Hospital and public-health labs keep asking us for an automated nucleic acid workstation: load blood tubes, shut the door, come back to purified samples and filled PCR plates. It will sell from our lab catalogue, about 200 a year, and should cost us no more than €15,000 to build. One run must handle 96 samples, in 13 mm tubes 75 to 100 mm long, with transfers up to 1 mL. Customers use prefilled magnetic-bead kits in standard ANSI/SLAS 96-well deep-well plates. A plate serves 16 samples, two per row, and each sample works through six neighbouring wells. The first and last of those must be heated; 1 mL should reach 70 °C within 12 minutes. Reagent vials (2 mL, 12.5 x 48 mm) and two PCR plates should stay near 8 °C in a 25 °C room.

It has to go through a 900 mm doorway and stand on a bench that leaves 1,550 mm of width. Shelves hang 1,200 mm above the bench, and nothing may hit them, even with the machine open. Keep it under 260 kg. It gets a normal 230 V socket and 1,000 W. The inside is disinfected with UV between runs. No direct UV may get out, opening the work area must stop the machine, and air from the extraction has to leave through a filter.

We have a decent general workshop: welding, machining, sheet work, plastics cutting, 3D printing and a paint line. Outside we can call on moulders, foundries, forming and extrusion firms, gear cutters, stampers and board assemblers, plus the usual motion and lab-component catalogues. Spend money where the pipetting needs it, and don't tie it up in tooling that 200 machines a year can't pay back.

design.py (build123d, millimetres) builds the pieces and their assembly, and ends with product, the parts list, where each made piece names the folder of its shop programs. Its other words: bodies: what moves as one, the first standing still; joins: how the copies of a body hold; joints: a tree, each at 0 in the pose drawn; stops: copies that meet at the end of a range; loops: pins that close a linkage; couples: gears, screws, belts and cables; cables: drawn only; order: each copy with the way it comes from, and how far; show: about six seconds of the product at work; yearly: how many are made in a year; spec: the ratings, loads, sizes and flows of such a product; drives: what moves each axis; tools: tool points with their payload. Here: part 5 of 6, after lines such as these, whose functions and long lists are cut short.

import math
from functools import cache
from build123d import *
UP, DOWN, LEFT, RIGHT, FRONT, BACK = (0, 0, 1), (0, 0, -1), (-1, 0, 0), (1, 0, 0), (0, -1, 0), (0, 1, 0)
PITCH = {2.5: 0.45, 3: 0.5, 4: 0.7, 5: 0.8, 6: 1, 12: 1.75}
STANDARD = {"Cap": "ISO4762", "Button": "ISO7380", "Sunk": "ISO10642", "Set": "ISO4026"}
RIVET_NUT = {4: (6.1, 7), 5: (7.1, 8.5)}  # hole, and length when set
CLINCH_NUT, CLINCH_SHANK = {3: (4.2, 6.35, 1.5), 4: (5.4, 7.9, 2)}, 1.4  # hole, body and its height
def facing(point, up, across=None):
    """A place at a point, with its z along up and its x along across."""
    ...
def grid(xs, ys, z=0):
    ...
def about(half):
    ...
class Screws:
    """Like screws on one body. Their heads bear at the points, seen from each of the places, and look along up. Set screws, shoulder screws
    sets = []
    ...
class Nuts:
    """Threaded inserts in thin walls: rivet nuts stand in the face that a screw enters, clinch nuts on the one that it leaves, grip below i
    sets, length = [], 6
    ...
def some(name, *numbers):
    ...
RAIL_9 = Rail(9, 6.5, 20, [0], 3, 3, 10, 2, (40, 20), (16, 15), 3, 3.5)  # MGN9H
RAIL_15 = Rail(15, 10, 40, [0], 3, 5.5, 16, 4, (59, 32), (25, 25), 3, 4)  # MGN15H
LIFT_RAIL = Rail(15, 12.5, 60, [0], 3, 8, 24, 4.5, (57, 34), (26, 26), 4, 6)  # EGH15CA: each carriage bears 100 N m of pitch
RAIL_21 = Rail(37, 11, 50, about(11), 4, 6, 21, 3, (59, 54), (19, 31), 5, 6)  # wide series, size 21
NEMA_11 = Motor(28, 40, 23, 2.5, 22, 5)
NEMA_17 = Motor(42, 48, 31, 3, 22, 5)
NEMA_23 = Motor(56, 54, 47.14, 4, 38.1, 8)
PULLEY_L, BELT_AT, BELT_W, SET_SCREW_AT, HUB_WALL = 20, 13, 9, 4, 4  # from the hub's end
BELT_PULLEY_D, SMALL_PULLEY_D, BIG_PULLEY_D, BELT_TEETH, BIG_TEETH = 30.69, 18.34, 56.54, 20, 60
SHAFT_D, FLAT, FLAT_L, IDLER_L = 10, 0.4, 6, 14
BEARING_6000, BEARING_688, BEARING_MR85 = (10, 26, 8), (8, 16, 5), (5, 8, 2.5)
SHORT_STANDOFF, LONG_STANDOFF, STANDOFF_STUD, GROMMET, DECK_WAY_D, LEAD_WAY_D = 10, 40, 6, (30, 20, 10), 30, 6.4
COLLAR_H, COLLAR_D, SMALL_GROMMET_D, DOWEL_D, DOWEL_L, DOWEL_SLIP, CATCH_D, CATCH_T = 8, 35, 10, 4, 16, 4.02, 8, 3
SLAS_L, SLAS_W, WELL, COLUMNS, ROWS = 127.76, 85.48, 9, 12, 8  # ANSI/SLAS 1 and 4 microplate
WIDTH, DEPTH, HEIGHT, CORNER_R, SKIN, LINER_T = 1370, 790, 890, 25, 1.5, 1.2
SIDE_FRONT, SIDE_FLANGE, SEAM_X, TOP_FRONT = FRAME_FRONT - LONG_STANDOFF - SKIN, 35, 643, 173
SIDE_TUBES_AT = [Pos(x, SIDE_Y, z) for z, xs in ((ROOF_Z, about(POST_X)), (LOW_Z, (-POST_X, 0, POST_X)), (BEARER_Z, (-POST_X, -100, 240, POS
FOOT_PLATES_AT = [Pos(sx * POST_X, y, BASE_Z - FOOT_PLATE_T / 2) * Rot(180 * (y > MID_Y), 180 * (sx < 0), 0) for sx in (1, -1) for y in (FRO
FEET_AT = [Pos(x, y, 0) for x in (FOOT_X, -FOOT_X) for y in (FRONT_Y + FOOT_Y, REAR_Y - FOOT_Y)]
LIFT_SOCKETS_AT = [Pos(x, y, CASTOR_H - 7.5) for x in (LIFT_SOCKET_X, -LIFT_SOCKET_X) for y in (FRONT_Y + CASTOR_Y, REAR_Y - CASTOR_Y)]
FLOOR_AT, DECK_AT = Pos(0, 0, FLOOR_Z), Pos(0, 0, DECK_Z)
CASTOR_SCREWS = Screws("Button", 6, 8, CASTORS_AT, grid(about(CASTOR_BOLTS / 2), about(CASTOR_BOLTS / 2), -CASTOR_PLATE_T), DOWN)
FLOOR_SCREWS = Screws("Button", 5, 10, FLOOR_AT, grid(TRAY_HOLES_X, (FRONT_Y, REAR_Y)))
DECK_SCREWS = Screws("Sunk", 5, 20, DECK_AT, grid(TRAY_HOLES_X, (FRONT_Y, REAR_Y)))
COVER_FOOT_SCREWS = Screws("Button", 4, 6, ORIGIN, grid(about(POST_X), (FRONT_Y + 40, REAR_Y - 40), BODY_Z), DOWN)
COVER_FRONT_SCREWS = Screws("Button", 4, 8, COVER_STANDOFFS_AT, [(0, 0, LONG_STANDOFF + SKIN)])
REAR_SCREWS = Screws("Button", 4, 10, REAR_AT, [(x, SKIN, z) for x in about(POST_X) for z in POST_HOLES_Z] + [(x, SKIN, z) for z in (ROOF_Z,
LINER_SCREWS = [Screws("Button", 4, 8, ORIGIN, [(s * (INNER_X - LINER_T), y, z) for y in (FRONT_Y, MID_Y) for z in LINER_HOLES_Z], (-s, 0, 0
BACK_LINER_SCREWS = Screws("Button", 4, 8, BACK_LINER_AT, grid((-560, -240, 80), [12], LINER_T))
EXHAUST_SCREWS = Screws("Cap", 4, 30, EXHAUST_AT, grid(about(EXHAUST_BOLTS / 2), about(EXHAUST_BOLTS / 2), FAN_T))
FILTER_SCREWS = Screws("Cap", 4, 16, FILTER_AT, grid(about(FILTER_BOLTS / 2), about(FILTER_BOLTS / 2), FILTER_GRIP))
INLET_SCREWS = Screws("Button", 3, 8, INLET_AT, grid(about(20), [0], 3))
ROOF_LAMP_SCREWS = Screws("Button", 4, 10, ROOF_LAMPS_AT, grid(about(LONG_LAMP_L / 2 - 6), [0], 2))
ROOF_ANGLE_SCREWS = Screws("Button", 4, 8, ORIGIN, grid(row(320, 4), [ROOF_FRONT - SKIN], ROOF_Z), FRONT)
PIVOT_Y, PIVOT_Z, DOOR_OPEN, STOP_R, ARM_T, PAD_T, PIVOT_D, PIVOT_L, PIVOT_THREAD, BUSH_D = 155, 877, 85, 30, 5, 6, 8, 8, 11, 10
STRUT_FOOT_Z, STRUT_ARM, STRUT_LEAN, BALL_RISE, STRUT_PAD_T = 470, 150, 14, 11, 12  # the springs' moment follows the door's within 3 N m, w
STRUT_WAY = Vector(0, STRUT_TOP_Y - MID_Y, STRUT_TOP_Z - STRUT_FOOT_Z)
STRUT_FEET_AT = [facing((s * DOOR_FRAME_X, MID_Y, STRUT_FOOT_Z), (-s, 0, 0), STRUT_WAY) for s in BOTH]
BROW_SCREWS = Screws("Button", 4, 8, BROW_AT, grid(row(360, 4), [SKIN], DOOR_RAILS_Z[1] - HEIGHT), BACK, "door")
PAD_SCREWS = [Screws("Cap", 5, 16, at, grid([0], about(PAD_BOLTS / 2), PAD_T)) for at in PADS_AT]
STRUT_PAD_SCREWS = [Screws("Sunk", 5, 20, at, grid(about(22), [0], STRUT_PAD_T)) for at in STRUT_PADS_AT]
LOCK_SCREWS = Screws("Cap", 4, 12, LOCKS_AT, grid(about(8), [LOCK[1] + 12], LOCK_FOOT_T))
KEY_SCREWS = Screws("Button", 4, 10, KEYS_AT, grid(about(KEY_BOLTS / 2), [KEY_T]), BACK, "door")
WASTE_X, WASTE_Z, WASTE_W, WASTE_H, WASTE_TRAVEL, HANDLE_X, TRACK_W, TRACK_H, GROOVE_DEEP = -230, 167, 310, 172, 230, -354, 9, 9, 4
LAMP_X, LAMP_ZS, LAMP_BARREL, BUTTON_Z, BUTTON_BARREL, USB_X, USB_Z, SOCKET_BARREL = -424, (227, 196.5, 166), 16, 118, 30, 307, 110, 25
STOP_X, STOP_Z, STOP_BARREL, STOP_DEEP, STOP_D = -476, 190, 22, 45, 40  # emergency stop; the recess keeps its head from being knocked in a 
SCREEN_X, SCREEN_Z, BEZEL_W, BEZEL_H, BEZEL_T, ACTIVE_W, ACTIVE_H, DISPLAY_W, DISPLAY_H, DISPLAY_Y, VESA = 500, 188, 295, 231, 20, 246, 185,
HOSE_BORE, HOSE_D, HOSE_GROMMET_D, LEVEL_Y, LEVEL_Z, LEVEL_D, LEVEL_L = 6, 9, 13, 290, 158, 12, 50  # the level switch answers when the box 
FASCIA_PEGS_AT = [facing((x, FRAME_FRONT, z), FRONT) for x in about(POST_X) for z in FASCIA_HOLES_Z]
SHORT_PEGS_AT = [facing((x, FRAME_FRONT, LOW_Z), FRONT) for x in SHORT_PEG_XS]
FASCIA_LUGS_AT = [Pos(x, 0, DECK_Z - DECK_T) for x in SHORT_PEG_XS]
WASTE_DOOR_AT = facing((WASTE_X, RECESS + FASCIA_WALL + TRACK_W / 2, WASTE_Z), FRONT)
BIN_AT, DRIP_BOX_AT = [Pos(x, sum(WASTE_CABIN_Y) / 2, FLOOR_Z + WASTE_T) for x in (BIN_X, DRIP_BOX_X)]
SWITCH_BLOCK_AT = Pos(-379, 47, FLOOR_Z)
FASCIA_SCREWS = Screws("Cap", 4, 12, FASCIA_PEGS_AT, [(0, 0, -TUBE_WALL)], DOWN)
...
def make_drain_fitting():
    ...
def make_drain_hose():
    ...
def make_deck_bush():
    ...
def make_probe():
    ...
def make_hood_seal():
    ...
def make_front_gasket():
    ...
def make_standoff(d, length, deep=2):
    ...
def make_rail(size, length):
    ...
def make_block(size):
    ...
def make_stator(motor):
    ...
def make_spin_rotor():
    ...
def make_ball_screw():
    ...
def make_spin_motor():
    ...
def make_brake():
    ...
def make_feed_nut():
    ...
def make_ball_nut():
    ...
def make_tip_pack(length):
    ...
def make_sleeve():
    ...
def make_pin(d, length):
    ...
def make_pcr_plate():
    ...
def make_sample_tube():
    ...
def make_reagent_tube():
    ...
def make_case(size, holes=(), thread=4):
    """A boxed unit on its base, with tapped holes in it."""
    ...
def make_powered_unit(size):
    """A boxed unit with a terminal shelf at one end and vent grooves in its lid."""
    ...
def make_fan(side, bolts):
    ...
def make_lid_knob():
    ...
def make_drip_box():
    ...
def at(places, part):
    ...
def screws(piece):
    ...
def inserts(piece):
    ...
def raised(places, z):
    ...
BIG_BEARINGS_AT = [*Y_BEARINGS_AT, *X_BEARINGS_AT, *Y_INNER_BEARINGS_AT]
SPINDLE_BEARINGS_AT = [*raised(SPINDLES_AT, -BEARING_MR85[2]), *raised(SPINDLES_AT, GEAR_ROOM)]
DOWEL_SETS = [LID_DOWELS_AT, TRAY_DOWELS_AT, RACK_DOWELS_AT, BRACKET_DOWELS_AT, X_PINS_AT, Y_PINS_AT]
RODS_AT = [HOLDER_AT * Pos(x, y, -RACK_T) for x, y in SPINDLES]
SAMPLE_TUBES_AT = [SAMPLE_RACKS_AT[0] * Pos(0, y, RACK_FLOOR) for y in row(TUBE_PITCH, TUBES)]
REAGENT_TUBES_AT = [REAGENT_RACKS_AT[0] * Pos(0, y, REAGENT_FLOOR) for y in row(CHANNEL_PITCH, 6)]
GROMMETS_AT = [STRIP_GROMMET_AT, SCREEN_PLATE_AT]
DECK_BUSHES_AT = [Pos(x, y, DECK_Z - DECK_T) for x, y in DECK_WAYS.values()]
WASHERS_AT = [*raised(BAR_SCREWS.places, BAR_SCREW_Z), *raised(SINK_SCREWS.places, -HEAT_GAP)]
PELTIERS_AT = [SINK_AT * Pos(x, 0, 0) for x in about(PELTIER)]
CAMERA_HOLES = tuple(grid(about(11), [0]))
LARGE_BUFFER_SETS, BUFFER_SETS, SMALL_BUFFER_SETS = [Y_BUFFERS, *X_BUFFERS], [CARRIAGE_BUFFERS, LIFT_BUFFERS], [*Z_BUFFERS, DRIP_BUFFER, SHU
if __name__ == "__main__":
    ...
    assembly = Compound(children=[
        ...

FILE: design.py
        FEED_NUT_AT * make_feed_nut(),  # Feed nut-1
        FEED_NUT_AT * make_nut_bracket(),  # Nut bracket-1
        FEED_END_AT * make_feed_end(),  # Feed end-1
        FEED_END_AT * Pos(0, 0, -BEARING_MR85[2]) * make_ring(*BEARING_MR85),  # Feed bearing-1
        TOWER_AT * make_tower(),  # Tower-1
        *at(LIFT_RAILS_AT, make_rail(LIFT_RAIL, LIFT_RAIL_L)),  # Lift rail
        *at([*SLEEVE_BLOCKS_AT, *MAGNET_BLOCKS_AT], make_block(LIFT_RAIL)),  # Lift block
        *at([SLEEVE_BRACKET_AT, MAGNET_BRACKET_AT], make_lift_bracket()),  # Lift bracket
        *at(LIFT_MOTORS_AT, make_stator(NEMA_23)),  # Lift motor
        *at(LIFT_MOTORS_AT, make_brake()),  # Lift brake
        *at(LIFT_MOTORS_AT, make_ball_screw()),  # Ball screw
        *at(BALL_NUTS_AT, make_ball_nut()),  # Ball nut
        *at(SCREW_COLLARS_AT, make_screw_collar()),  # Screw collar
        TOP_BRIDGE_AT * make_top_bridge(),  # Top bridge-1
        *at(LIFT_BEARINGS_AT, make_outer_ring(BEARING_688)),  # Lift bearing outer ring
        *at(LIFT_BEARINGS_AT, make_inner_ring(BEARING_688)),  # Lift bearing inner ring
        LID_AT * make_sleeve_holder(),  # Sleeve holder-1
        *at(TRAYS_AT, make_spindle_tray()),  # Spindle tray
        *at(LIDS_AT, make_spindle_lid()),  # Spindle lid
        *at([place for places in DOWEL_SETS for place in places], make_pin(DOWEL_D, DOWEL_L)),  # Dowel
        *at(SPINDLE_BEARINGS_AT, make_ring(*BEARING_MR85)),  # Spindle bearing
        *at(SPINDLES_AT, make_spindle()),  # Spindle
        *at(raised(SPINDLES_AT, SLEEVE_GRIP - SPINDLE_NOSE), make_sleeve()),  # Stirring sleeve
        *at(SPIN_MOTORS_AT, make_spin_motor()),  # Spin motor
        *at(SPIN_ROTORS_AT, make_spin_rotor()),  # Spin rotor
        *at(WHEELS_AT, make_spin_wheel()),  # Spin wheel
        HOLDER_AT * make_magnet_holder(),  # Magnet holder-1
        *at(RACKS_AT, make_magnet_rack()),  # Magnet rack
        *at(RODS_AT, make_magnet_rod()),  # Magnet rod
        *at(raised(RODS_AT, MAGNET_HELD - ROD_L - MAGNET_L), make_pin(MAGNET_D, MAGNET_L)),  # Magnet
        HOOD_AT * make_hood(),  # Hood-1
        HOOD_AT * make_hood_seal(),  # Hood seal-1
        CABIN_FRAME_AT * make_cabin_frame(),  # Cabin frame-1
        CABIN_FRONT_AT * make_front_gasket(),  # Front gasket-1
        CABIN_FRONT_AT * make_cabin_front(),  # Cabin front-1
        PORTAL_AT * make_portal(),  # Portal-1
        SHUTTER_AT * make_cabin_door(),  # Cabin door-1
        SHUTTER_PLATE_AT * make_door_motor_plate(),  # Door motor plate-1
        SAMPLE_COVER_AT * make_sample_cover(),  # Sample cover-1
        GRATING_AT * make_grating(),  # Grating-1
        BAY_LID_AT * make_bay_lid(),  # Bay lid-1
        LID_KNOB_AT * make_lid_knob(),  # Lid knob-1
        CHUTE_AT * make_chute(),  # Chute-1
        LANES_AT * make_lane_plate(),  # Lane plate-1
        *at(LANE_STOPS_AT, make_lane_stop()),  # Lane stop
        *at(CATCHES_AT, make_pin(CATCH_D, CATCH_T)),  # Lane magnet
        *at(SAMPLE_RACKS_AT, make_sample_rack()),  # Sample rack
        *at(SAMPLE_TUBES_AT, make_sample_tube()),  # Sample tube
        *at(READERS_AT, make_case(READER, READER_HOLES)),  # Barcode reader
        TIP_BAY_AT * make_tip_bay(),  # Tip bay-1
        *at(TIP_POSTS_AT, make_standoff(4, TIP_BAY_H - BAY_T)),  # Bay post
        *at(TIP_HOLDERS_AT[:3], make_tip_holder()),  # Large tip holder
        *at(TIP_HOLDERS_AT[3:], make_tip_holder()),  # Small tip holder
        *at(raised(TIP_HOLDERS_AT[:3], TIP_HOLDER_T + TIP_GRIP), make_tip_pack(TIP_L)),  # Tip pack
        *at(raised(TIP_HOLDERS_AT[3:], TIP_HOLDER_T + TIP_GRIP), make_tip_pack(SMALL_TIP_L)),  # Small tip pack
        COLD_COVER_AT * make_cold_cover(),  # Cold cover-1
        COLD_PLATE_AT * make_cold_plate(),  # Cold plate-1
        DRAIN_AT * make_drain_fitting(),  # Drain fitting-1
        Pos(*DRAIN, 0) * make_drain_hose(),  # Drain hose-1
        DRAIN_AT * Pos(0, 0, DRAIN_HEX[1] + 4) * make_ring(HOSE_D - 0.2, HOSE_D + 1.2, 6),  # Hose clip-1
        *at(PELTIERS_AT, make_case((PELTIER, PELTIER, PELTIER_T))),  # Peltier cell
        SINK_AT * make_heat_sink(),  # Heat sink-1
        *at(raised(PELTIERS_AT, PELTIER_T), make_cold_block()),  # Cold block
        *at(PROBES.places, make_probe()),  # Temperature probe
        *at(DUCTS_AT, make_air_duct()),  # Air duct
        COOLER_FAN_AT * make_fan(80, COOLER_BOLTS),  # Cooler fan-1
        *at(REAGENT_RACKS_AT, make_reagent_rack()),  # Reagent rack
        *at(raised(CATCHES_AT[LANES:], -KEEPER_T), make_pin(CATCH_D, KEEPER_T)),  # Keeper disc
        *at(REAGENT_TUBES_AT, make_reagent_tube()),  # Reagent tube
        *at(PCR_HOLDERS_AT, make_pcr_holder()),  # PCR holder
        *at(raised(PCR_HOLDERS_AT, PCR_HOLDER_H), make_pcr_plate()),  # PCR plate
        DRIP_BOX_AT * make_drip_box(),  # Condensate box-1
        *at(SUPPLIES_AT, make_powered_unit(SUPPLY_24)),  # Supply 24 V
        SUPPLY_12_AT * make_powered_unit(SUPPLY_12),  # Supply 12 V-1
        COMPUTER_AT * make_powered_unit(COMPUTER),  # Computer-1
        *at(DRIVES_AT, make_powered_unit(DRIVE)),  # Stepper drive
        *at(EARTH_TAGS_AT, make_ring(4.3, 9, TAG_T)),  # Earth tag
        *at(raised(EARTH_TAGS_AT, -3.2), make_nut(4, 7, 3.2)),  # Earth nut
        *inserts("Rivet nut M4"),  # Rivet nut M4
        *inserts("Rivet nut M5"),  # Rivet nut M5
        *inserts("Clinch nut M3"),  # Clinch nut M3
        *inserts("Clinch nut M4"),  # Clinch nut M4
        *at(GROMMETS_AT, make_grommet()),  # Grommet
        *at(DECK_BUSHES_AT, make_deck_bush()),  # Deck bush
        *at(LEAD_BUSHES_AT, make_ring(LEAD_WAY_D - 2, LEAD_WAY_D + 0.1, MOTOR_DECK_T)),  # Lead bush
        STRIP_AT * make_cable_strip(),  # Cable strip-1
        SWITCH_BLOCK_AT * make_switch_block(),  # Switch block-1
        *at(WASHERS_AT, make_ring(3.2, 7, HEAT_GAP)),  # Insulating washer
        *at(COLD_STANDOFFS_AT, make_standoff(4, COLD_LIFT, 3)),  # Cold standoff
        DECK_AT * make_cold_foam(),  # Cold foam-1
        *screws("Button screw M3x5"),  # Button screw M3x5
        *screws("Button screw M3x6"),  # Button screw M3x6
        *screws("Button screw M3x8"),  # Button screw M3x8
        *screws("Button screw M4x6"),  # Button screw M4x6
        *screws("Button screw M4x8"),  # Button screw M4x8
        *screws("Button screw M4x10"),  # Button screw M4x10
        *screws("Button screw M4x20"),  # Button screw M4x20
        *screws("Button screw M5x10"),  # Button screw M5x10
        *screws("Button screw M6x8"),  # Button screw M6x8
        *screws("Cap screw M2.5x8"),  # Cap screw M2.5x8
        *screws("Cap screw M3x8"),  # Cap screw M3x8
        *screws("Cap screw M3x10"),  # Cap screw M3x10
        *screws("Cap screw M3x12"),  # Cap screw M3x12
        *screws("Cap screw M3x14"),  # Cap screw M3x14
        *screws("Cap screw M3x16"),  # Cap screw M3x16
        *screws("Cap screw M3x20"),  # Cap screw M3x20
        *screws("Cap screw M3x30"),  # Cap screw M3x30
        *screws("Cap screw M3x45"),  # Cap screw M3x45
        *screws("Cap screw M4x8"),  # Cap screw M4x8
        *screws("Cap screw M4x10"),  # Cap screw M4x10
        *screws("Cap screw M4x12"),  # Cap screw M4x12
        *screws("Cap screw M4x14"),  # Cap screw M4x14
        *screws("Cap screw M4x16"),  # Cap screw M4x16
        *screws("Cap screw M4x20"),  # Cap screw M4x20
        *screws("Cap screw M4x25"),  # Cap screw M4x25
        *screws("Cap screw M4x30"),  # Cap screw M4x30
        *screws("Cap screw M4x35"),  # Cap screw M4x35
        *screws("Cap screw M5x10"),  # Cap screw M5x10
        *screws("Cap screw M5x16"),  # Cap screw M5x16
        *screws("Cap screw M5x20"),  # Cap screw M5x20
        *screws("Cap screw M6x16"),  # Cap screw M6x16
        *screws("Cap screw M6x25"),  # Cap screw M6x25
        *screws("Cap screw M6x40"),  # Cap screw M6x40
        *screws("Cap screw M6x45"),  # Cap screw M6x45
        *screws("Cap screw M6x50"),  # Cap screw M6x50
        *screws("Set screw M3x6"),  # Set screw M3x6
        *screws("Set screw M4x4"),  # Set screw M4x4
        *screws("Set screw M4x5"),  # Set screw M4x5
        *screws("Sunk screw M3x6"),  # Sunk screw M3x6
        *screws("Sunk screw M3x8"),  # Sunk screw M3x8
        *screws("Sunk screw M4x8"),  # Sunk screw M4x8
        *screws("Sunk screw M4x16"),  # Sunk screw M4x16
        *screws("Sunk screw M4x20"),  # Sunk screw M4x20
        *screws("Sunk screw M5x20"),  # Sunk screw M5x20
    ])


# ---- The product
WHITE, BLACK, GLOSS, GREY, ALLOY = "#ebebed paint", "#1c1c1e paint", "#1b1b1d plastic", "#9a9a9c paint", "anodised aluminium"
AL, SHEET_AL, TUBE_STEEL, SHEET, INOX, POM = "aluminium 6061-T6", "aluminium 5052-H32", "mild steel S235", "steel DC01", "stainless steel 304", "acetal (POM)"
GUIDE_STEEL = {"material": "bearing steel 100Cr6", "finish": "steel"}


def made(material, finish, *names):
    return {name: {"folder": name.lower().replace(" ", "_"), "material": material, "finish": finish} for name in names}


def bought(what, material, finish, grams, threads=(), **more):
    return {"bought": what, "material": material, "finish": finish, "grams": grams, **({"threads": list(threads)} if threads else {}), **more}


def thread(d, span, points=((0, 0, 0),), male=False, pitch=None):
    return [{"male": male, "d": d, "pitch": pitch or PITCH[d], "from": [*p[:2], span[0]], "to": [*p[:2], span[1]]} for p in points]


def block(what, size, grams):
    return bought(what, grams=grams, threads=thread(size.thread, (size.height, size.height - size.deep), size.taps), **GUIDE_STEEL)


def stator(what, motor, grams):
    return bought(what, "steel", "blackened steel", grams, () if motor is NEMA_23 else thread(motor.screw, (0, -1.5 * motor.screw), motor.holes(0)))


def pulley(what, bore, grams):
    return bought(what, "aluminium", "aluminium", grams, [{"male": False, "d": 4, "pitch": PITCH[4], "from": [bore / 2 + HUB_WALL, 0, SET_SCREW_AT], "to": [bore / 2, 0, SET_SCREW_AT]}])


def boxed(what, size, grams, finish="zinc steel"):
    return bought(what, "aluminium", finish, grams, thread(4, (0, 7), feet(size)))


def standoff(d, length, grams):
    return bought(f"hexagon standoff M{d} x {length}, male and female", "brass", "nickel", grams, thread(d, (0, -STANDOFF_STUD), male=True) + thread(d, (length, length - 2 * d)))


def panel_nut(d, pitch, grams):
    return bought(f"panel nut M{d} x {pitch}", "brass", "nickel", grams, thread(d, (0, 4), pitch=pitch))


BELT_MOTOR = "closed-loop stepper motor NEMA 23 with encoder, 24 V 3 A 0.55 N m"
SCREW_MOTOR = "stepper motor NEMA 11 with lead screw and brass nut, lead 5, 24 V 1 A"
DRIP_MOTOR = "stepper motor NEMA 11 with short lead screw and brass nut, lead 5, 24 V 1 A"
FEED_MOTOR = "stepper motor NEMA 17 with lead screw Tr8 and nut, lead 8, 24 V 1.5 A"
LIFT_MOTOR = "stepper motor NEMA 23 with encoder, ball screw 1204, nut and spring brake, 24 V 3 A"
SPIN_MOTOR = "stepper motor NEMA 17 with D shaft, 24 V 1.5 A 0.45 N m"
PIPETTOR = "air-displacement pipettor 1000 uL with stepper, ejector and level sensing, 24 V 0.5 A"
GAS_SPRING = "gas spring 8/18, stroke 195, 90 N, damped, with 20 N of holding friction and ball joints; the left one with a locking tube that catches at full stroke and is released by hand"
DOOR_LOCK = "safety switch with key and guard locking, two positive-break contacts, solenoid 24 V 4 W"
CASTOR, FOOT, IDLER = "swivel castor, wheel 50, top plate", "levelling foot M12", "toothed idler HTD 5M, 20 teeth, with ball bearings"
BUTTON, USB = "push button 30 mm with lit ring, 24 V 2 A", "twin USB panel socket, 5 V"
STOP_BUTTON = "emergency stop button 22 mm, red head 40 mm on yellow collar, latching, turn to release, two positive-break contacts, 24 V 2 A"
NUT_TAPS = thread(3, (0, NUT_FLANGE_T), grid(about(NUT_BOLTS / 2), [0]))

PIECES = {
    **made(TUBE_STEEL, BLACK, "Post", "Mid post", "Cross tube", "Side tube", "Roof tube", "Door rail", "Door stile", "Door arm"),
    **made(TUBE_STEEL, BLACK, "Foot plate", "Lifting socket"),
    **made(TUBE_STEEL, "zinc steel", "Balance bar"),
    **made(SHEET, WHITE, "Left cover", "Right cover", "Top cover", "Rear panel", "Brow", "Waste door", "Roof angle"),
    **made(SHEET, BLACK, "Cabin frame"),
    **made(SHEET, GREY, "Left liner", "Right liner", "Back liner", "Hood", "Screen shield"),
    **made("galvanised steel DX51D", "zinc steel", "Floor", "Screen plate", "Chain tray", "Cable strip", "Chain arm", "Air duct", "Chain shelf"),
    **made(INOX, "stainless steel", "Bin", "Grating", "Bay lid", "Waste cabin"),
    **made("hardened shaft steel", "steel", "Cross shaft", "Jack shaft"),
    **made("stainless steel 316", "stainless steel", "Magnet rod"),
    **made(SHEET_AL, GREY, "Head cover", "Sample cover", "Tip bay", "Cold cover"),
    **made(SHEET_AL, ALLOY, "Cabin door"),
    **made(AL, "polished aluminium", "Trim strip"),
    **made(AL, ALLOY, "Deck", "Pivot pad", "Strut pad", "Y beam", "Drive plate", "Shaft plate", "Idler plate", "Hanger", "Belt jaw", "Belt anvil", "X beam", "End plate", "Motor bridge", "Carrier", "Motor deck", "Motor lug"),
    **made(AL, ALLOY, "Carriage", "Heating bar", "Feed bracket", "Nut bracket", "Feed end", "Tower", "Lift bracket", "Top bridge", "Sleeve holder", "Spindle tray", "Spindle lid", "Magnet holder", "Magnet rack", "Portal", "Door motor plate"),
    **made(AL, ALLOY, "Chute", "Cold plate", "Heat sink", "Reagent rack", "PCR holder", "Switch block"),
    **made(AL, "aluminium", "Cold block"),
    **made("foam", "dark grey plastic", "Cold foam"),
    **made(AL, BLACK, "Back plate", "Channel plate", "Shelf"),
    **made("brass C360", "brass", "Spindle"),
    **made("ABS", "#ebebed plastic", "Fascia", "Fascia peg", "Short peg", "Fascia lug", "Bezel", "Waste handle", "Track"),
    **made("ABS", GLOSS, "Door shell", "Door lip"),
    **made("acrylic", "clear", "Pane"),
    **made("acrylic", "#060607 plastic", "Cabin front", "Lamp strip"),
    **made("acrylic", "#19e65a plastic", "Diffuser"),
    **made(POM, "black plastic", "X stop", "Drip tray", "Plate corner", "Screw collar", "Sample rack", "Lane plate", "Lane stop"),
    **made(POM, "white plastic", "Spin wheel"),
    **made("FR4", "green", "Axis board", "Power board", "Relay board", "Lamp board"),
    "Large tip holder": {"folder": "tip_holder", "material": POM, "finish": "#c8c414 plastic"},
    "Small tip holder": {"folder": "tip_holder", "material": POM, "finish": "#2f9a4a plastic"},

    **{s.piece: {"bought": f"{STANDARD[s.head]} M{s.d}x{s.length}"} for s in Screws.sets},
    **{f"Rivet nut M{d}": bought(f"rivet nut M{d}, knurled, flush head", "steel", "zinc steel", 0.3 * d, thread(d, (0, -long))) for d, (_, long) in RIVET_NUT.items()},
    **{f"Clinch nut M{d}": bought(f"self-clinching nut M{d}", "steel", "zinc steel", 0.15 * d, thread(d, (CLINCH_SHANK, -high))) for d, (_, _, high) in CLINCH_NUT.items()},
    "Grommet": bought("oval grommet", "rubber", "black rubber", 1.5), "Insulating washer": bought("insulating washer for M3, phenolic, 150 deg C", "bakelite", "brown plastic", 0.1),
    "Small grommet": bought(f"round grommet for a hole of {SMALL_GROMMET_D}", "rubber", "black rubber", 0.5), "Hose grommet": bought(f"round grommet for a hole of {HOSE_GROMMET_D}", "rubber", "black rubber", 0.5),
    "Drain fitting": bought("hose barb fitting M10x1, hose 6 mm, straight, brass", "brass", "brass", 13.8, thread(DRAIN_THREAD, (-DRAIN_PITCH, -8), male=True, pitch=DRAIN_PITCH)),
    "Drain hose": bought(f"silicone hose {HOSE_BORE} x {HOSE_D}", "silicone", "clear", 19), "Hose clip": bought(f"spring band clip for a hose of {HOSE_D}", "stainless steel", "stainless steel", 1, flexible=True),
    "Level switch": bought("capacitive level switch M12 x 1, 8 mm, three-wire NPN open collector, 24 V", "PBT", "black plastic", 15, thread(LEVEL_D, (5, 5 - LEVEL_L), male=True, pitch=1)), "Level switch nut": panel_nut(LEVEL_D, 1, 4),
    "Deck bush": bought(f"ribbed cable bush with a raised collar, for a hole of {DECK_WAY_D}", "PA6", "black plastic", 5), "Lead bush": bought(f"ribbed cable bush for a hole of {LEAD_WAY_D}", "PA6", "black plastic", 0.1),
    "Cold standoff": bought(f"insulating standoff M4 x {COLD_LIFT}, male and female", "PA6", "white plastic", 2.5, thread(4, (0, -STANDOFF_STUD), male=True) + thread(4, (COLD_LIFT, COLD_LIFT - 12))),
    "Temperature probe": bought("screw-in thermistor probe M4, NTC 10 k", "brass", "nickel", 3, thread(PROBES.d, (0, -PROBES.length), male=True)),
    "Chain end": bought("end link of an energy chain, 7 x 20 inside, R38", "PA6", "black plastic", 2.5), "Small chain end": bought("end link of an energy chain, 7 x 7 inside, R18", "PA6", "black plastic", 1.5),
    "Shim": bought("laminated shim 30 x 40 x 3, peeled in steps of 0.05", "stainless steel", "stainless steel", 27),
    "Door lock": bought(DOOR_LOCK, "PA6", "black plastic", 190), "Lock key": bought(DOOR_LOCK, "stainless steel", "stainless steel", 30),
    "Hood seal": bought("clip-on edge seal, EPDM foam", "foam", "black rubber", 30), "Front gasket": bought("self-adhesive magnet tape 12 x 1.5", "bonded ferrite magnet", "black plastic", 80),
    "Lane magnet": bought("disc magnet NdFeB N42, 8 x 3, nickel plated", "NdFeB", "nickel", 1.1), "Keeper disc": bought("steel counter disc for a magnet, 8 x 1.5, nickel plated", "steel", "nickel", 0.6),
    "Foot lock nut": {"bought": "ISO4035 M12"}, "Idler nut": {"bought": "ISO4032 M6"}, "Earth nut": {"bought": "ISO4032 M4"}, "Idler washer": {"bought": "ISO7089 M6"}, "Dowel": {"bought": "ISO2338 4x16"},
    "Shaft bearing outer ring": {"bought": "BEARING 6000"}, "Shaft bearing inner ring": {"bought": "BEARING 6000"},
    "Lift bearing outer ring": {"bought": "BEARING 688"}, "Lift bearing inner ring": {"bought": "BEARING 688"},
    "Spindle bearing": bought("ball bearing MR85 5 x 8 x 2.5, non-magnetic stainless, shielded", "stainless steel", "steel", 0.4),
    "Feed bearing": bought("ball bearing MR85 5 x 8 x 2.5, shielded", "steel", "steel", 0.4),
    "Castor plate": bought(CASTOR, "steel", "zinc steel", 80), "Castor fork": bought(CASTOR, "steel", "zinc steel", 95), "Castor wheel": bought(CASTOR, "PA6", "black plastic", 45),
    "Foot base": bought(FOOT, "PA6", "black plastic", 55), "Foot stem": bought(FOOT, "steel", "zinc steel", 80, thread(12, (32, 96), male=True)),
    "Long standoff": standoff(4, LONG_STANDOFF, 13), "Board standoff": standoff(3, SHORT_STANDOFF, 2), "Bay post": standoff(4, TIP_BAY_H - BAY_T, 39),
    "Shoulder screw": bought("shoulder screw ISO 7379, thread M6", "steel", "blackened steel", 9, thread(6, (0, -PIVOT_THREAD), male=True)),
    "Pivot bush": bought("flanged plain bush, bore 8", POM, "black plastic", 0.3),
    "Ball stud": bought(GAS_SPRING, "steel", "zinc steel", 8, thread(6, (0, -8), male=True)), "Gas spring rod": bought(GAS_SPRING, "steel", "chrome", 105), "Gas spring tube": bought(GAS_SPRING, "steel", BLACK, 160),
    "Lock tube": bought(GAS_SPRING, "steel", "zinc steel", 105),
    "Long rail": bought("profile rail MGN15, long", grams=690, **GUIDE_STEEL), "Block": block("ball carriage MGN15H", RAIL_15, 92),
    "Lift rail": bought("profile rail EGR15", grams=375, **GUIDE_STEEL), "Lift block": block("ball carriage EGH15CA", LIFT_RAIL, 150),
    "Small rail": bought("profile rail MGN9, long", grams=76, **GUIDE_STEEL), "Drip rail": bought("profile rail MGN9, short", grams=30, **GUIDE_STEEL), "Small block": block("ball carriage MGN9H", RAIL_9, 26),
    "Wide rail": bought("wide profile rail, size 21", grams=3300, **GUIDE_STEEL), "Wide block": block("wide ball carriage, size 21", RAIL_21, 200),
    "Belt motor": stator(BELT_MOTOR, NEMA_23, 560), "Belt motor rotor": bought(BELT_MOTOR, "steel", "steel", 190),
    "Screw motor": stator(SCREW_MOTOR, NEMA_11, 115), "Lead screw": bought(SCREW_MOTOR, "stainless steel", "steel", 55), "Lead nut": bought(SCREW_MOTOR, "brass", "brass", 12, NUT_TAPS),
    "Drip motor": stator(DRIP_MOTOR, NEMA_11, 115), "Drip screw": bought(DRIP_MOTOR, "stainless steel", "steel", 38), "Drip nut": bought(DRIP_MOTOR, "brass", "brass", 12, NUT_TAPS),
    "Feed motor": stator(FEED_MOTOR, NEMA_17, 290), "Feed screw": bought(FEED_MOTOR, "stainless steel", "steel", 270), "Feed nut": bought(FEED_MOTOR, POM, "black plastic", 2),
    "Lift motor": stator(LIFT_MOTOR, NEMA_23, 560), "Lift brake": bought(LIFT_MOTOR, "steel", "blackened steel", 250), "Ball screw": bought(LIFT_MOTOR, "steel", "steel", 470),
    "Ball nut": bought(LIFT_MOTOR, "steel", "steel", 100, thread(4, (0, -BALL_FLANGE_T), grid(about(BALL_NUT_BOLTS / 2), [0]))),
    "Spin motor": stator(SPIN_MOTOR, NEMA_17, 290), "Spin rotor": bought(SPIN_MOTOR, "steel", "steel", 80),
    "Pipettor": bought(PIPETTOR, "aluminium", ALLOY, 170), "Plunger": bought(PIPETTOR, "stainless steel", "steel", 8),
    "Motor pulley": pulley("timing pulley HTD 3M, 20 teeth", NEMA_23.shaft, 10), "Reduction pulley": pulley("timing pulley HTD 3M, 60 teeth", SHAFT_D, 80), "Drive pulley": pulley("timing pulley HTD 5M, 20 teeth", SHAFT_D, 24),
    "Idler": bought(IDLER, "aluminium", "aluminium", 20), "Idler sleeve": bought(IDLER, "steel", "steel", 9),
    "Reduction belt": bought("timing belt HTD 360-3M-9", "rubber", "black rubber", 8, flexible=True),
    "Y belt": bought("timing belt HTD 1400-5M-9", "rubber", "black rubber", 45, flexible=True), "X belt": bought("timing belt HTD 2400-5M-9", "rubber", "black rubber", 75, flexible=True),
    "Shaft spacer": bought("spacer sleeve for a shaft of 10", "steel", "zinc steel", 11), "Idler spacer": bought("spacer sleeve for M6", "steel", "zinc steel", 16),
    "Large buffer": bought("stopper sleeve for M4, flanged steel in a 3 mm urethane jacket, 90 Shore A", "steel", "black plastic", 3),
    "Bumper": bought("cylindrical buffer 12 x 12 with M4 stud, urethane rubber, 90 Shore A", "rubber", "black rubber", 3, thread(BUMPER_STUD.d, (0, -BUMPER_STUD.length), male=True)),
    "Buffer": bought("stopper sleeve for M3, steel in a urethane jacket", "steel", "black plastic", 2), "Small buffer": bought("buffer sleeve for M3, short", "PA6", "black plastic", 0.3),
    "Home switch": bought("inductive proximity switch, 4 mm on all metals, three-wire NPN open collector, 24 V", "PBT", "black plastic", 2), "Door switch": bought("inductive safety switch, 4 mm, three-wire PNP, 24 V 200 mA", "PBT", "black plastic", 2),
    "Camera": bought("USB camera with lens, 5 V 1.5 W", "aluminium", BLACK, 60, thread(3, (0, 7), CAMERA_HOLES)),
    "Barcode reader": bought("fixed barcode reader, USB 5 V 1.5 W", "aluminium", BLACK, 60, thread(4, (0, 7), READER_HOLES)),
    "Heater": bought("ceramic strip heater 24 V 12 W with thermistor and thermal cut-out", "ceramic", "white ceramic", 6),
    "Peltier cell": bought("Peltier cell TEC1-12704, 12 V 40 W", "ceramic", "white ceramic", 22),
    "Exhaust fan": bought("high-pressure fan 120 mm, 250 Pa, 24 V 12 W", "PBT", "black plastic", 240), "Cooler fan": bought("fan 80 mm, 110 Pa, 24 V 5 W", "PBT", "black plastic", 100),
    "Exhaust filter": bought("HEPA filter cassette with guard and gasket", "ABS", "grey plastic", 220),
    "Long UV lamp": bought("UV-C lamp with holder and ballast, 24 V 8 W", "glass", "white plastic", 110), "Short UV lamp": bought("UV-C lamp with holder and ballast, 24 V 4 W", "glass", "white plastic", 45),
    "Mains inlet": bought("IEC 60320 C14 inlet with filter, switch and fuse, 250 V 10 A", "PA6", "black plastic", 55),
    "Network socket": bought("RJ45 panel socket", "PA6", "black plastic", 18, thread(SOCKET_BARREL, (0, -26), male=True, pitch=1.5)), "Socket nut": panel_nut(SOCKET_BARREL, 1.5, 9),
    "USB socket": bought(USB, "ABS", "#ebebed plastic", 15, thread(BUTTON_BARREL, (0, -24), male=True, pitch=1.5)), "USB ports": bought(USB, "PBT", "black plastic", 4),
    "Power lamp": bought("signal lamp 16 mm, green, 24 V 20 mA", "PC", "#22d33c plastic", 6, thread(LAMP_BARREL, (0, -22), male=True, pitch=1)),
    "Status lamp": bought("signal lamp 16 mm, smoked, 24 V 20 mA", "PC", "#18181a plastic", 6, thread(LAMP_BARREL, (0, -22), male=True, pitch=1)), "Lamp nut": panel_nut(LAMP_BARREL, 1, 3.5),
    "Power button": bought(BUTTON, "stainless steel", "stainless steel", 55, thread(BUTTON_BARREL, (0, -28), male=True, pitch=1.5)), "Button ring": bought(BUTTON, "PC", "#3fd35a plastic", 0.8), "Button nut": panel_nut(BUTTON_BARREL, 1.5, 9),
    "Stop button": bought(STOP_BUTTON, "PA6", "#f2c200 plastic", 35, thread(STOP_BARREL, (0, -STOP_DEEP), male=True, pitch=1.5)), "Stop head": bought(STOP_BUTTON, "PC", "#d01c1c plastic", 15), "Stop nut": panel_nut(STOP_BARREL, 1.5, 8),
    "Display": bought("touch display 12.1 inch, 12 V 12 W", "glass", "#222a38 plastic", 1500, thread(4, (-SIDE_FRONT, 8 - SIDE_FRONT), grid(about(VESA / 2), about(VESA / 2)))),

    "Supply 24 V": boxed("enclosed power supply with terminal cover, 100 to 240 V in, 24 V 14.6 A 350 W out", SUPPLY_24, 760), "Supply 12 V": boxed("enclosed power supply with terminal cover, 100 to 240 V in, 12 V 12.5 A 150 W out", SUPPLY_12, 480),
    "Computer": boxed("fanless industrial computer with CAN, 12 V 30 W", COMPUTER, 1400, BLACK), "Stepper drive": boxed("closed-loop stepper drive with opto-coupled step, direction and enable, alarm output and brake output, 24 V 4 A", DRIVE, 280, BLACK),
    "Magnet": bought("rod magnet NdFeB N52, 3 x 40, nickel plated", "NdFeB", "nickel", 2.1),
    "Lid knob": bought("knurled thumb screw M4", "stainless steel", "stainless steel", 9, thread(4, (0, -6), male=True)),
    "Earth tag": bought("serrated ring terminal M4", "copper", "tin", 0.4),
    "Condensate box": bought("laboratory tray", "PP", "white plastic", 110),
    "Tip": bought("conductive pipette tip 1000 uL", "PP", "black plastic", 0.5), "Tip pack": bought("refill of 96 conductive pipette tips 1000 uL", "PP", "black plastic", 60, prop=True),
    "Small tip pack": bought("refill of 96 conductive pipette tips 50 uL", "PP", "black plastic", 30, prop=True),
    "Stirring sleeve": bought("stirring sleeve for a magnet rod", "PP", "white plastic", 0.6),
    "Deep-well plate": bought("deep-well plate, 96 round-bottomed wells of 2 mL", "PP", "white plastic", 95, prop=True),
    "PCR plate": bought("PCR plate, 96 wells", "PP", "#3f6fd0 plastic", 25, prop=True), "Sample tube": bought("sample tube 13 x 100", "PET", "clear", 4.5, prop=True),
    "Reagent tube": bought("reagent vial 2 mL, 12.5 x 48", "PP", "clear", 1.7, prop=True),
}


def every(name, places, first=1):
    return some(name, *range(first, first + len(places)))


def one(*names, k=1):
    return [f"{name}-{k}" for name in names]


def buffers(screw_set):
    name, sets = next(kind for kind in (("Large buffer", LARGE_BUFFER_SETS), ("Buffer", BUFFER_SETS), ("Small buffer", SMALL_BUFFER_SETS)) if screw_set in kind[1])
    return every(name, screw_set.places, 1 + sum(len(s.places) for s in sets[:sets.index(screw_set)]))


def screws_on(body):
    return [name for s in Screws.sets if s.body == body for name in s.names + (buffers(s) if s in LARGE_BUFFER_SETS + BUFFER_SETS + SMALL_BUFFER_SETS else [])] + [name for s in Nuts.sets if s.body == body for name in s.names]


def point(place, x=0, y=0, z=0):
    return [round(v, 3) for v in (place * Pos(x, y, z)).position]


def axis_of(place):
    return [round(v, 3) for v in Plane(place).z_dir]


CHANNELS, SIDES, BANK_NUMBERS, SPINDLE_NUMBERS = (1, 2, 3, 4), (1, 2), range(1, len(BANKS) + 1), range(1, len(SPINDLES) + 1)
FIRST_FLOOR_STANDOFF = len(HEAD_STANDOFFS_AT) + 1
FIRST_LAMP_STANDOFF = FIRST_FLOOR_STANDOFF + len(FLOOR_STANDOFFS_AT)
HEAD_STANDOFFS, FLOOR_STANDOFFS = every("Board standoff", HEAD_STANDOFFS_AT), every("Board standoff", FLOOR_STANDOFFS_AT, FIRST_FLOOR_STANDOFF)
LAMP_STANDOFFS = [every("Board standoff", LAMP_HOLES, FIRST_LAMP_STANDOFF + k * len(LAMP_HOLES)) for k in range(2)]
HEATERS, HEATING_BARS, CORNERS, DEEP_PLATES = every("Heater", HEATERS_AT), every("Heating bar", HEATERS_AT), every("Plate corner", CORNERS_AT), every("Deep-well plate", NESTS_AT)
BAR_WASHERS, SINK_WASHERS = every("Insulating washer", BAR_SCREWS.places), every("Insulating washer", SINK_SCREWS.places, len(BAR_SCREWS.places) + 1)
RODS, MAGNETS, RACKS = every("Magnet rod", SPINDLES), every("Magnet", SPINDLES), every("Magnet rack", BANKS)
TRAYS, LIDS, ALL_SPINDLES, SLEEVES = every("Spindle tray", BANKS), every("Spindle lid", BANKS), every("Spindle", SPINDLES), every("Stirring sleeve", SPINDLES)
LID_PINS, TRAY_PINS, RACK_PINS, BRACKET_PINS, X_PINS, Y_PINS = [every("Dowel", places, 1 + sum(map(len, DOWEL_SETS[:k]))) for k, places in enumerate(DOWEL_SETS)]
CATCHES, LANE_RACKS = every("Lane magnet", CATCHES_AT), every("Sample rack", SAMPLE_RACKS_AT) + every("Reagent rack", REAGENT_RACKS_AT)
KEEPER_DISCS, RACK_TUBES = every("Keeper disc", REAGENT_RACKS_AT), {"Sample rack-1": every("Sample tube", SAMPLE_TUBES_AT), "Reagent rack-1": every("Reagent tube", REAGENT_TUBES_AT)}
TIP_HOLDERS, TIP_PACKS = [[*some(large, 1, 2, 3), *some(small, 1, 2, 3)] for large, small in (("Large tip holder", "Small tip holder"), ("Tip pack", "Small tip pack"))]
LOWER_BEARINGS, UPPER_BEARINGS = every("Spindle bearing", SPINDLES), every("Spindle bearing", SPINDLES, len(SPINDLES) + 1)

BODIES = {
    "frame": ["Deck-1"],
    "door": [*one("Door shell", "Pane", "Trim strip", "Door lip", "Brow"), *[name for k in SIDES for name in one("Door rail", "Door stile", "Door arm", "Pivot bush", "Lock key", k=k)], *some("Ball stud", 3, 4)],
    **{f"gas rod {k}": [f"Gas spring rod-{k}"] + ["Lock tube-1"] * (k == 1) for k in SIDES}, **{f"gas tube {k}": [f"Gas spring tube-{k}"] for k in SIDES},
    "waste door": one("Waste door", "Waste handle"),
    "Y shaft": [*one("Cross shaft", "Reduction pulley", "Shaft spacer"), *some("Drive pulley", 1, 2), *some("Shaft bearing inner ring", 1, 2, 5, 6)],
    "Y rotor": one("Belt motor rotor", "Motor pulley"),
    **{f"idler {k}": [f"Idler-{k}"] for k in (1, 2, 3)},
    "gantry": [*some("Block", 1, 2, 3, 4), *some("Hanger", 1, 2), *some("Belt jaw", 1, 2), *some("End plate", 1, 2), *some("Shaft bearing outer ring", 3, 4), "Belt motor-2", "Reduction belt-2", "Idler sleeve-3",
               *one("X beam", "Wide rail", "Balance bar", "X stop", "Bumper", "Motor bridge", "Chain tray", "Chain shelf", "X belt", "Idler washer", "Idler nut"), *some("Chain end", 2, 3), *X_PINS],
    "X shaft": ["Jack shaft-1", "Reduction pulley-2", "Drive pulley-3", *some("Shaft bearing inner ring", 3, 4)],
    "X rotor": one("Belt motor rotor", "Motor pulley", k=2),
    "head": [*some("Wide block", 1, 2), *some("Channel plate", 1, 2), *some("Small rail", *CHANNELS), *some("Screw motor", *CHANNELS), *some("Home switch", *CHANNELS, 5, 6), *some("Lead bush", *CHANNELS), "Belt jaw-3", *HEAD_STANDOFFS, *LAMP_STANDOFFS[0],
             *one("Back plate", "Belt anvil", "Head cover", "Lamp strip", "Diffuser", "Lamp board", "Axis board", "Motor deck", "Shelf", "Drip rail", "Motor lug", "Drip motor", "Camera", "Chain arm"), "Chain end-4"],
    **{f"channel {k}": one("Small block", "Carrier", "Lead nut", "Pipettor", "Tip", k=k) for k in CHANNELS},
    **{f"Z screw {k}": [f"Lead screw-{k}"] for k in CHANNELS}, **{f"plunger {k}": [f"Plunger-{k}"] for k in CHANNELS},
    "drip tray": ["Drip tray-1", "Drip nut-1", "Small block-6"], "drip screw": ["Drip screw-1"],
    "carriage": [*one("Carriage", "Nut bracket", "Feed nut"), *some("Block", 5, 6, 7, 8), *some("Small chain end", 3, 4), *BAR_WASHERS, *HEATERS, *HEATING_BARS, *CORNERS, *DEEP_PLATES], "feed screw": ["Feed screw-1"],
    "cabin door": ["Cabin door-1", *one("Small block", "Carrier", "Lead nut", k=5)], "cabin door screw": ["Lead screw-5"],
    "sleeve frame": [*one("Sleeve holder", "Lift bracket", "Ball nut"), *some("Lift block", 1, 2), *TRAYS, *LIDS, *LID_PINS, *TRAY_PINS, *BRACKET_PINS[:2], *LOWER_BEARINGS, *UPPER_BEARINGS, *every("Spin motor", BANKS)],
    "magnet frame": ["Magnet holder-1", "Lift bracket-2", "Ball nut-2", *some("Lift block", 3, 4), *RACK_PINS, *BRACKET_PINS[2:], *RACKS, *RODS, *MAGNETS],
    **{f"lift screw {k}": one("Ball screw", "Lift bearing inner ring", k=k) for k in SIDES},
    **{f"spin rotor {k}": one("Spin rotor", "Spin wheel", k=k) for k in BANK_NUMBERS},
    **{f"spindle {k}": one("Spindle", "Stirring sleeve", k=k) for k in SPINDLE_NUMBERS},
}

WELDS = [("Cross tube", (1, 1, 2, 2, 3, 3, 4, 4), "Post", (1, 3, 2, 4) * 2), ("Side tube", (1, 1, 3, 3, 6, 6, 2, 2, 5, 5, 9, 9), "Post", (1, 2) * 3 + (3, 4) * 3),
         ("Side tube", (4, 4, 7, 7, 8, 8), "Cross tube", (1, 2, 3, 4, 3, 4)), ("Roof tube", (1, 1), "Side tube", (1, 2)), ("Roof tube", (2, 2), "Post", (2, 4)),
         ("Mid post", (1, 1, 2, 2), "Side tube", (1, 6, 2, 9)), ("Foot plate", (1, 2, 3, 4), "Post", (3, 4, 1, 2)), ("Foot plate", (1, 2, 3, 4), "Cross tube", (1, 2, 1, 2)),
         ("Lifting socket", (1, 2, 3, 4), "Foot plate", (1, 2, 3, 4)), ("Door stile", (1, 1, 2, 2), "Door rail", (1, 2, 1, 2)), ("Door arm", (1, 2), "Door stile", (1, 2)), ("Roof angle", (1,), "Top cover", (1,))]


def joined(how, copies, hosts):
    """Joins copies to one host, or shares them out evenly among several."""
    return [[copy, hosts if isinstance(hosts, str) else hosts[k * len(hosts) // len(copies)], how] for k, copy in enumerate(copies)]


JOINS = [
    *[join for a, firsts, b, seconds in WELDS for join in joined("weld", some(a, *firsts), some(b, *seconds))],
    *joined("glue", ["Pane-1", "Trim strip-1", "Door lip-1", *some("Door rail", 1, 2), *some("Door stile", 1, 2)], "Door shell-1"),
    *joined("glue", [*every("Fascia peg", FASCIA_PEGS_AT), *every("Short peg", SHORT_PEGS_AT), *every("Fascia lug", FASCIA_LUGS_AT), *some("Track", 1, 2)], "Fascia-1"),
    *joined("glue", one("Bezel", "Lamp strip", "Diffuser", "Front gasket") + ["Diffuser-2"], one("Display", "Head cover", "Head cover", "Cabin front", "Cabin front")),
    ["Front gasket-1", "Cabin frame-1", "magnet"], ["Hood seal-1", "Hood-1", "clamp"], ["Drain hose-1", "Drain fitting-1", "press"], ["Hose clip-1", "Drain hose-1", "clamp"],
    *joined("glue", MAGNETS, RODS), *joined("glue", RODS, RACKS), *joined("press", some("Screw collar", *SIDES), "Deck-1"),
    *joined("press", CATCHES, some("Lane stop", 1, 2)), *joined("glue", KEEPER_DISCS, LANE_RACKS[LANES:]), *joined("magnet", KEEPERS.names + KEEPER_DISCS, CATCHES),
    *joined("glue", some("Peltier cell", 1, 2), some("Cold block", 1, 2)), *joined("glue", some("Cold block", 1, 2), "Cold plate-1"),  # bedded in thermal paste, and clamped by the heat sink's four screws
    *[join for s in Nuts.sets for join in joined("crimp" if s.kind == "Rivet" else "press", s.names, s.hosts)],

    *joined("press", some("Pivot bush", 1, 2), some("Door arm", 1, 2)), *joined("press", every("Deck bush", DECK_WAYS), "Deck-1"), *joined("press", some("Lead bush", *CHANNELS), "Motor deck-1"),
    *joined("press", every("Shaft bearing outer ring", BIG_BEARINGS_AT), one("Drive plate", "Shaft plate", "X beam", "X beam") + some("Shaft plate", 2, 3)),
    *joined("press", every("Shaft bearing inner ring", BIG_BEARINGS_AT), one("Cross shaft", "Jack shaft", "Cross shaft")),  # push fits on h6, held between the pulleys' hubs
    *joined("press", some("Lift bearing outer ring", 1, 2), "Top bridge-1"),
    *joined("glue", some("Lift bearing inner ring", 1, 2), some("Ball screw", 1, 2)),  # anaerobic retaining compound, which sets once the bridge is screwed down
    ["Feed bearing-1", "Feed end-1", "glue"], *joined("glue", LOWER_BEARINGS, TRAYS), *joined("glue", UPPER_BEARINGS, LIDS),
    *[join for pins, hosts in ((LID_PINS, TRAYS), (TRAY_PINS, TRAYS), (RACK_PINS, RACKS), (BRACKET_PINS, some("Lift bracket", 1, 2)), (X_PINS, "X beam-1"), (Y_PINS, some("Y beam", 1, 2))) for join in joined("press", pins, hosts)],
    *joined("press", SLEEVES, ALL_SPINDLES), *joined("press", some("Tip", *CHANNELS), some("Pipettor", *CHANNELS)),
    *joined("rests", one("Bin", "Condensate box"), "Waste cabin-1"), *joined("rests", every("Sample rack", SAMPLE_RACKS_AT), "Lane plate-1"), *[join for rack, tubes in RACK_TUBES.items() for join in joined("rests", tubes, rack)],
    *joined("rests", TIP_HOLDERS, "Tip bay-1"), *joined("rests", TIP_PACKS, TIP_HOLDERS),
    *joined("rests", [*every("Reagent rack", REAGENT_RACKS_AT), *some("PCR holder", 1, 2)], "Cold plate-1"), *joined("rests", some("PCR plate", 1, 2), some("PCR holder", 1, 2)),
    *joined("rests", [plate for plate in DEEP_PLATES for _ in HEATED_COLUMNS], HEATING_BARS),
]


def hinge(name, on, place, **more):
    return {"name": name, "type": "hinge", "on": on, "moves": name, "at": point(place), "axis": axis_of(place), **more}


def slide(name, on, place, axis, span, moves=None, **more):
    return {"name": name, "type": "slide", "on": on, "moves": moves or name, "at": point(place), "axis": list(axis), "range": list(span), **more}


def turning(place, axis=RIGHT):
    return facing(place.position, axis)


OVER_CHUTE = {"Y": PORT_Y - HEAD_AT.position.Y, "X": PORT_X - HEAD_AT.position.X, "drip tray": -DRIP_TRAVEL}  # a channel goes down only over an opening in the deck's covers
JOINTS = [
    hinge("door", "frame", facing((0, PIVOT_Y, PIVOT_Z), LEFT), range=[0, DOOR_OPEN], holds_by=["Gas spring rod-1", "Gas spring tube-1"]),
    *[hinge(f"gas rod {k}", "frame", turning(STRUT_FEET_AT[k - 1] * Pos(0, 0, BALL_RISE))) for k in SIDES],
    *[slide(f"gas tube {k}", f"gas rod {k}", STRUT_FEET_AT[k - 1] * Pos(0, 0, BALL_RISE), STRUT_WAY.normalized(), (-1, 194)) for k in SIDES],
    slide("waste door", "frame", WASTE_DOOR_AT, RIGHT, (0, WASTE_TRAVEL)),
    slide("Y", "frame", HANGERS_AT[0], BACK, (-Y_TRAVEL, 0), "gantry"),
    hinge("Y shaft", "frame", turning(Y_SHAFT_AT)), hinge("Y rotor", "frame", turning(Y_MOTOR_AT)), *[hinge(f"idler {k}", "frame", turning(Y_IDLERS_AT[k - 1])) for k in SIDES],
    slide("X", "gantry", X_BLOCKS_AT[0], RIGHT, (0, X_TRAVEL), "head", after={"Y": -420}),  # the head crosses only in front of the cabin
    hinge("X shaft", "gantry", turning(X_SHAFT_AT, FRONT)), hinge("X rotor", "gantry", X_MOTOR_AT), hinge("idler 3", "gantry", X_IDLER_AT),
    slide("drip tray", "head", DRIP_BLOCK_AT, RIGHT, (-DRIP_TRAVEL, 0)), hinge("drip screw", "head", DRIP_MOTOR_AT),
    *[slide(f"Z{k}", "head", Z_BLOCKS_AT[k - 1], UP, (-Z_TRAVEL, 0), f"channel {k}", after=OVER_CHUTE) for k in CHANNELS],
    *[hinge(f"Z screw {k}", "head", Z_MOTORS_AT[k - 1]) for k in CHANNELS],
    *[slide(f"plunger {k}", f"channel {k}", PIPETTORS_AT[k - 1], UP, (0, PLUNGER_TRAVEL)) for k in CHANNELS],
    slide("carriage", "frame", CARRIAGE_AT, RIGHT, (0, CARRIAGE_TRAVEL)), hinge("feed screw", "frame", FEED_MOTOR_AT),
    slide("cabin door", "frame", SHUTTER_BLOCK_AT, UP, (-SHUTTER_TRAVEL, 0)), hinge("cabin door screw", "frame", SHUTTER_MOTOR_AT),
    slide("sleeve lift", "frame", SLEEVE_BLOCKS_AT[0], UP, (-SLEEVE_TRAVEL, 0), "sleeve frame"),
    slide("magnet lift", "frame", MAGNET_BLOCKS_AT[0], UP, (-MAGNET_TRAVEL, 0), "magnet frame", after={"sleeve lift": -SLEEVE_TRAVEL}),
    *[hinge(f"lift screw {k}", "frame", LIFT_MOTORS_AT[k - 1]) for k in SIDES],
    *[hinge(f"spin rotor {k}", "sleeve frame", WHEELS_AT[k - 1]) for k in BANK_NUMBERS],
    *[hinge(f"spindle {k}", "sleeve frame", SPINDLES_AT[k - 1]) for k in SPINDLE_NUMBERS],
]


def belted(follows, drive, wheel, driver, belt, **more):
    return {"follows": follows, "drive": drive, "between": [wheel, driver], "belt": belt, **more}


def screwed_by(follows, drive, screw, nut, lead):
    return {"follows": follows, "drive": drive, "ratio": 360 / lead, "between": [screw, nut], "unit": True}


def meshed(follows, drive, ratio, gear, driver):
    return {"follows": follows, "drive": drive, "ratio": ratio, "between": [gear, driver]}


def bank_gears(bank):
    """The wheel meshes with one spindle of each row, and each spindle with its neighbours."""
    lead, other = [len(BANK_SPINDLES) * (bank - 1) + k * ROWS + DRIVEN_SPINDLE + 1 for k in range(2)]
    rotor, wheel = f"spin rotor {bank}", f"Spin wheel-{bank}"
    chain = [(k, k - 1 if k > first else k + 1) for first in (lead, other) for k in [*range(first - 1, first - DRIVEN_SPINDLE - 1, -1), *range(first + 1, first + ROWS - DRIVEN_SPINDLE)]]
    return [meshed(rotor, f"spindle {lead}", -SPINDLE_TEETH / WHEEL_TEETH, wheel, f"Spindle-{lead}"), meshed(f"spindle {other}", rotor, -WHEEL_TEETH / SPINDLE_TEETH, f"Spindle-{other}", wheel),
            *[meshed(f"spindle {k}", f"spindle {j}", -1, f"Spindle-{k}", f"Spindle-{j}") for k, j in chain]]


BELT_LEAD = 5 * BELT_TEETH
SPINS = [f"spindle {len(BANK_SPINDLES) * k + DRIVEN_SPINDLE + 1}" for k in range(len(BANKS))]
COUPLES = [
    belted("Y shaft", "Y", "Drive pulley-1", "Belt jaw-1", "Y belt-1", ratio=360 / BELT_LEAD),
    belted("Y rotor", "Y shaft", "Motor pulley-1", "Reduction pulley-1", "Reduction belt-1"),
    *[belted(f"idler {k}", "Y shaft", f"Idler-{k}", f"Drive pulley-{k}", f"Y belt-{k}") for k in SIDES],
    belted("X shaft", "X", "Drive pulley-3", "Belt jaw-3", "X belt-1", ratio=360 / BELT_LEAD), belted("X rotor", "X shaft", "Motor pulley-2", "Reduction pulley-2", "Reduction belt-2"), belted("idler 3", "X shaft", "Idler-3", "Drive pulley-3", "X belt-1"),
    *[screwed_by(f"Z screw {k}", f"Z{k}", f"Lead screw-{k}", f"Lead nut-{k}", Z_LEAD) for k in CHANNELS],
    screwed_by("drip screw", "drip tray", "Drip screw-1", "Drip nut-1", -Z_LEAD), screwed_by("cabin door screw", "cabin door", "Lead screw-5", "Lead nut-5", Z_LEAD),
    screwed_by("feed screw", "carriage", "Feed screw-1", "Feed nut-1", CARRIAGE_LEAD),
    *[screwed_by(f"lift screw {k}", lift, f"Ball screw-{k}", f"Ball nut-{k}", -LIFT_LEAD) for k, lift in zip(SIDES, ("sleeve lift", "magnet lift"))],
    *[couple for bank in BANK_NUMBERS for couple in bank_gears(bank)],
]


def drive(joint, case, moving, k, rated, peak, speed, **more):
    return {"joint": joint, "by": one(case, moving, k=k), "rated": rated, "peak": peak, "speed": speed, **more}


DRIVES = [
    drive("Y", "Belt motor", "Belt motor rotor", 1, 50, 100, 400), drive("X", "Belt motor", "Belt motor rotor", 2, 50, 100, 600),
    *[drive(joint, "Screw motor", "Lead screw", k, 30, 55, 200) for k, joint in enumerate(("Z1", "Z2", "Z3", "Z4", "cabin door"), 1)],
    *[drive(f"plunger {k}", "Pipettor", "Plunger", k, 30, 45, 18) for k in CHANNELS],
    drive("drip tray", "Drip motor", "Drip screw", 1, 30, 55, 60), drive("carriage", "Feed motor", "Feed screw", 1, 120, 260, 150),
    *[drive(joint, "Lift motor", "Ball screw", k, 400, 750, 60, brake=True) for k, joint in zip(SIDES, ("sleeve lift", "magnet lift"))],
    *[drive(joint, "Spin motor", "Spin rotor", k, 0.04, 0.085, 18000) for k, joint in zip(BANK_NUMBERS, SPINS)],
]


def put(copies, way=None, travel=30, **more):
    return [{"put": [copies] if isinstance(copies, str) else list(copies), **({"from": list(way), "travel": travel} if way else {}), **more}]


def fit(*sets, clear=2):
    """Drives screws home, set by set."""
    return [step for s in sets for step in put(s.names, axis_of(s.places[0]), s.length + clear)]


def fit_halves(first, second, s, clear=2):
    return [step for names in (s.names[first], s.names[second]) for step in put(names, axis_of(s.places[0]), s.length + clear)]


def nuts(*sets):
    """Sets rivet nuts from the screw's side, and presses clinch nuts in from the other."""
    return [step for s in sets for step in put(s.names, [v * (1 if s.kind == "Rivet" else -1) + 0 for v in axis_of(s.places[0])], 12)]


def earthed(k, inward, *numbers):
    return fit(EARTH_SCREWS[k]) + put(some("Earth tag", *numbers), inward) + put(some("Earth nut", *numbers), inward)


def buffered(*sets):
    return [step for s in sets for step in put(buffers(s), axis_of(s.places[0]), 15) + fit(s, clear=15)]


def group(name, first, *steps):
    return [{"group": name, "steps": put(first) + [step for some_steps in steps for step in some_steps]}]


def share(copies, k, count=len(BANKS)):
    """The k-th of so many equal parts of the copies."""
    return copies[(k - 1) * len(copies) // count:k * len(copies) // count]


def rings(name, k):
    return one(f"{name} bearing outer ring", f"{name} bearing inner ring", k=k)


def lit(k, way):
    """Fits a lamp board behind its diffuser."""
    return put(f"Diffuser-{k}", way) + put(LAMP_STANDOFFS[k - 1], way) + put(f"Lamp board-{k}", way) + fit(BOARD_SCREWS[k + 1])


def channel_side(k, channels, inward):
    steps = put(some("Small rail", *channels), inward) + fit(*[Z_RAIL_SCREWS[c - 1] for c in channels]) + put(some("Small block", *channels), UP, 60)
    steps += put([f"Home switch-{c}" for c in channels], inward) + fit(*[Z_SENSOR_SCREWS[c - 1] for c in channels]) + buffered(*[Z_BUFFERS[c - 1] for c in channels])
    for c in channels:
        steps += put(f"Carrier-{c}", inward) + fit(CARRIER_SCREWS[c - 1]) + put(one("Pipettor", "Plunger", k=c), inward) + fit(PIPETTOR_SCREWS[c - 1])
    return group(f"channel side {k}", f"Channel plate-{k}", steps)


def screw_unit(k):
    return one("Screw motor", "Lead screw", "Lead nut", k=k)


def y_side(k, plate, outward, inward):
    """A Y beam with its rail, blocks, end plates and shims."""
    return [*group(f"bearing plate {k}", plate, put(rings("Shaft", k), outward)), *group(f"inner bearing plate {k}", f"Shaft plate-{k + 1}", put(rings("Shaft", k + 4), inward)),
            *group(f"Y side {k}", f"Y beam-{k}", put(share(Y_PINS, k, 2), DOWN), put(f"Long rail-{k}", DOWN), fit(Y_RAIL_SCREWS[k - 1]), put(f"Block-{2 * k}", FRONT, 680), put(f"Block-{2 * k - 1}", FRONT, 600),
                   put(f"@bearing plate {k}", outward), put(f"@inner bearing plate {k}", inward), fit(Y_PLATE_SCREWS[k - 1], Y_INNER_PLATE_SCREWS[k - 1]), put(f"Idler plate-{k}", outward), fit(Y_IDLER_PLATE_SCREWS[k - 1]),
                   put(f"Idler spacer-{k}", outward), put(one("Idler", "Idler sleeve", k=k), outward), fit(Y_IDLER_SCREWS[k - 1]), put(some("Shim", 2 * k - 1, 2 * k), UP))]


def gear_box(k):
    """A bank of sixteen spindles with their motor."""
    return [*group(f"lid {k}", f"Spindle lid-{k}", put(share(UPPER_BEARINGS, k), DOWN), put(one("Spin motor", "Spin rotor", k=k), UP), fit(SPIN_MOTOR_SCREWS[k - 1]), put(f"Spin wheel-{k}", DOWN), fit(WHEEL_SCREWS[k - 1])),
            *group(f"gear box {k}", f"Spindle tray-{k}", put(share(LOWER_BEARINGS, k) + share(LID_PINS, k) + share(TRAY_PINS, k), UP), put(share(ALL_SPINDLES, k)[::2], UP, 40), put(share(ALL_SPINDLES, k)[1::2], UP, 40),
                   put(f"@lid {k}", UP), fit(LID_SCREWS[k - 1]))]


def lift_drive(k):
    """A lift motor with its collar, which goes on the screw while the nut is off on its transfer sleeve."""
    return group(f"lift drive {k}", one("Lift motor", "Lift brake", "Ball screw", k=k), put(f"Screw collar-{k}", UP, 380), put(f"Ball nut-{k}", UP, 200))


def belt(name):
    return put(name, in_place="wound")  # slipped over its pulleys while slack, then tightened


ORDER = [
    *put("Cross tube-1"), *put("Post-1", LEFT), *put("Post-3", RIGHT), *put("Cross tube-3", FRONT, 40), *put(every("Side tube", SIDE_TUBES_AT), BACK), *put(some("Cross tube", 2, 4), BACK), *put(some("Post", 2, 4), BACK),
    *put(some("Roof tube", 1, 2), UP, 40), *put("Mid post-1", LEFT, 40), *put("Mid post-2", RIGHT, 40), *put(every("Foot plate", FOOT_PLATES_AT), DOWN), *put(every("Lifting socket", LIFT_SOCKETS_AT), DOWN),
    *nuts(*TRAY_NUTS, REAR_NUTS, *LINER_NUTS, *FRONT_NUTS, *ROOF_NUTS, *PAD_NUTS, *STRUT_NUTS),
    *[step for k in range(1, 5) for step in put(one("Castor plate", "Castor fork", "Castor wheel", k=k), DOWN) + group(f"foot {k}", one("Foot base", "Foot stem", k=k), put(f"Foot lock nut-{k}", UP, 40)) + put(f"@foot {k}", DOWN)],
    *fit(CASTOR_SCREWS), *put(every("Foot lock nut", FEET_AT, 5), UP),

    *group("floor", "Floor-1", nuts(FLOOR_NUTS, *SHEET_NUTS), put([*some("Supply 24 V", 1, 2), "Supply 12 V-1", "Computer-1", "Switch block-1", *every("Stepper drive", DRIVES_AT)], UP), fit(*UNIT_SCREWS, SWITCH_BLOCK_SCREWS),
           earthed(0, UP, 1, 2), put(some("Door switch", 1, 2), FRONT), fit(WASTE_SENSOR_SCREWS),
           put(FLOOR_STANDOFFS, UP), put([*one("Power board", "Relay board"), *some("Axis board", 2, 3)], UP), fit(BOARD_SCREWS[1])),
    *put("@floor", path=[[0, 0, 9], [0, DEPTH, 0]]), *fit_halves(slice(0, None, 2), slice(1, None, 2), FLOOR_SCREWS),
    *group("waste cabin", "Waste cabin-1", put("Hose grommet-1", RIGHT, 10), put("Small grommet-1", BACK, 10)), *put("@waste cabin", path=[[0, 0, 1], [0, 56, 0], [0, 0, 200]]), *fit(WASTE_CABIN_SCREWS),
    *group("level switch", "Level switch-1", put("Level switch nut-2", LEFT, 15)), *put("@level switch", RIGHT, 15), *put("Level switch nut-1", LEFT, 15),
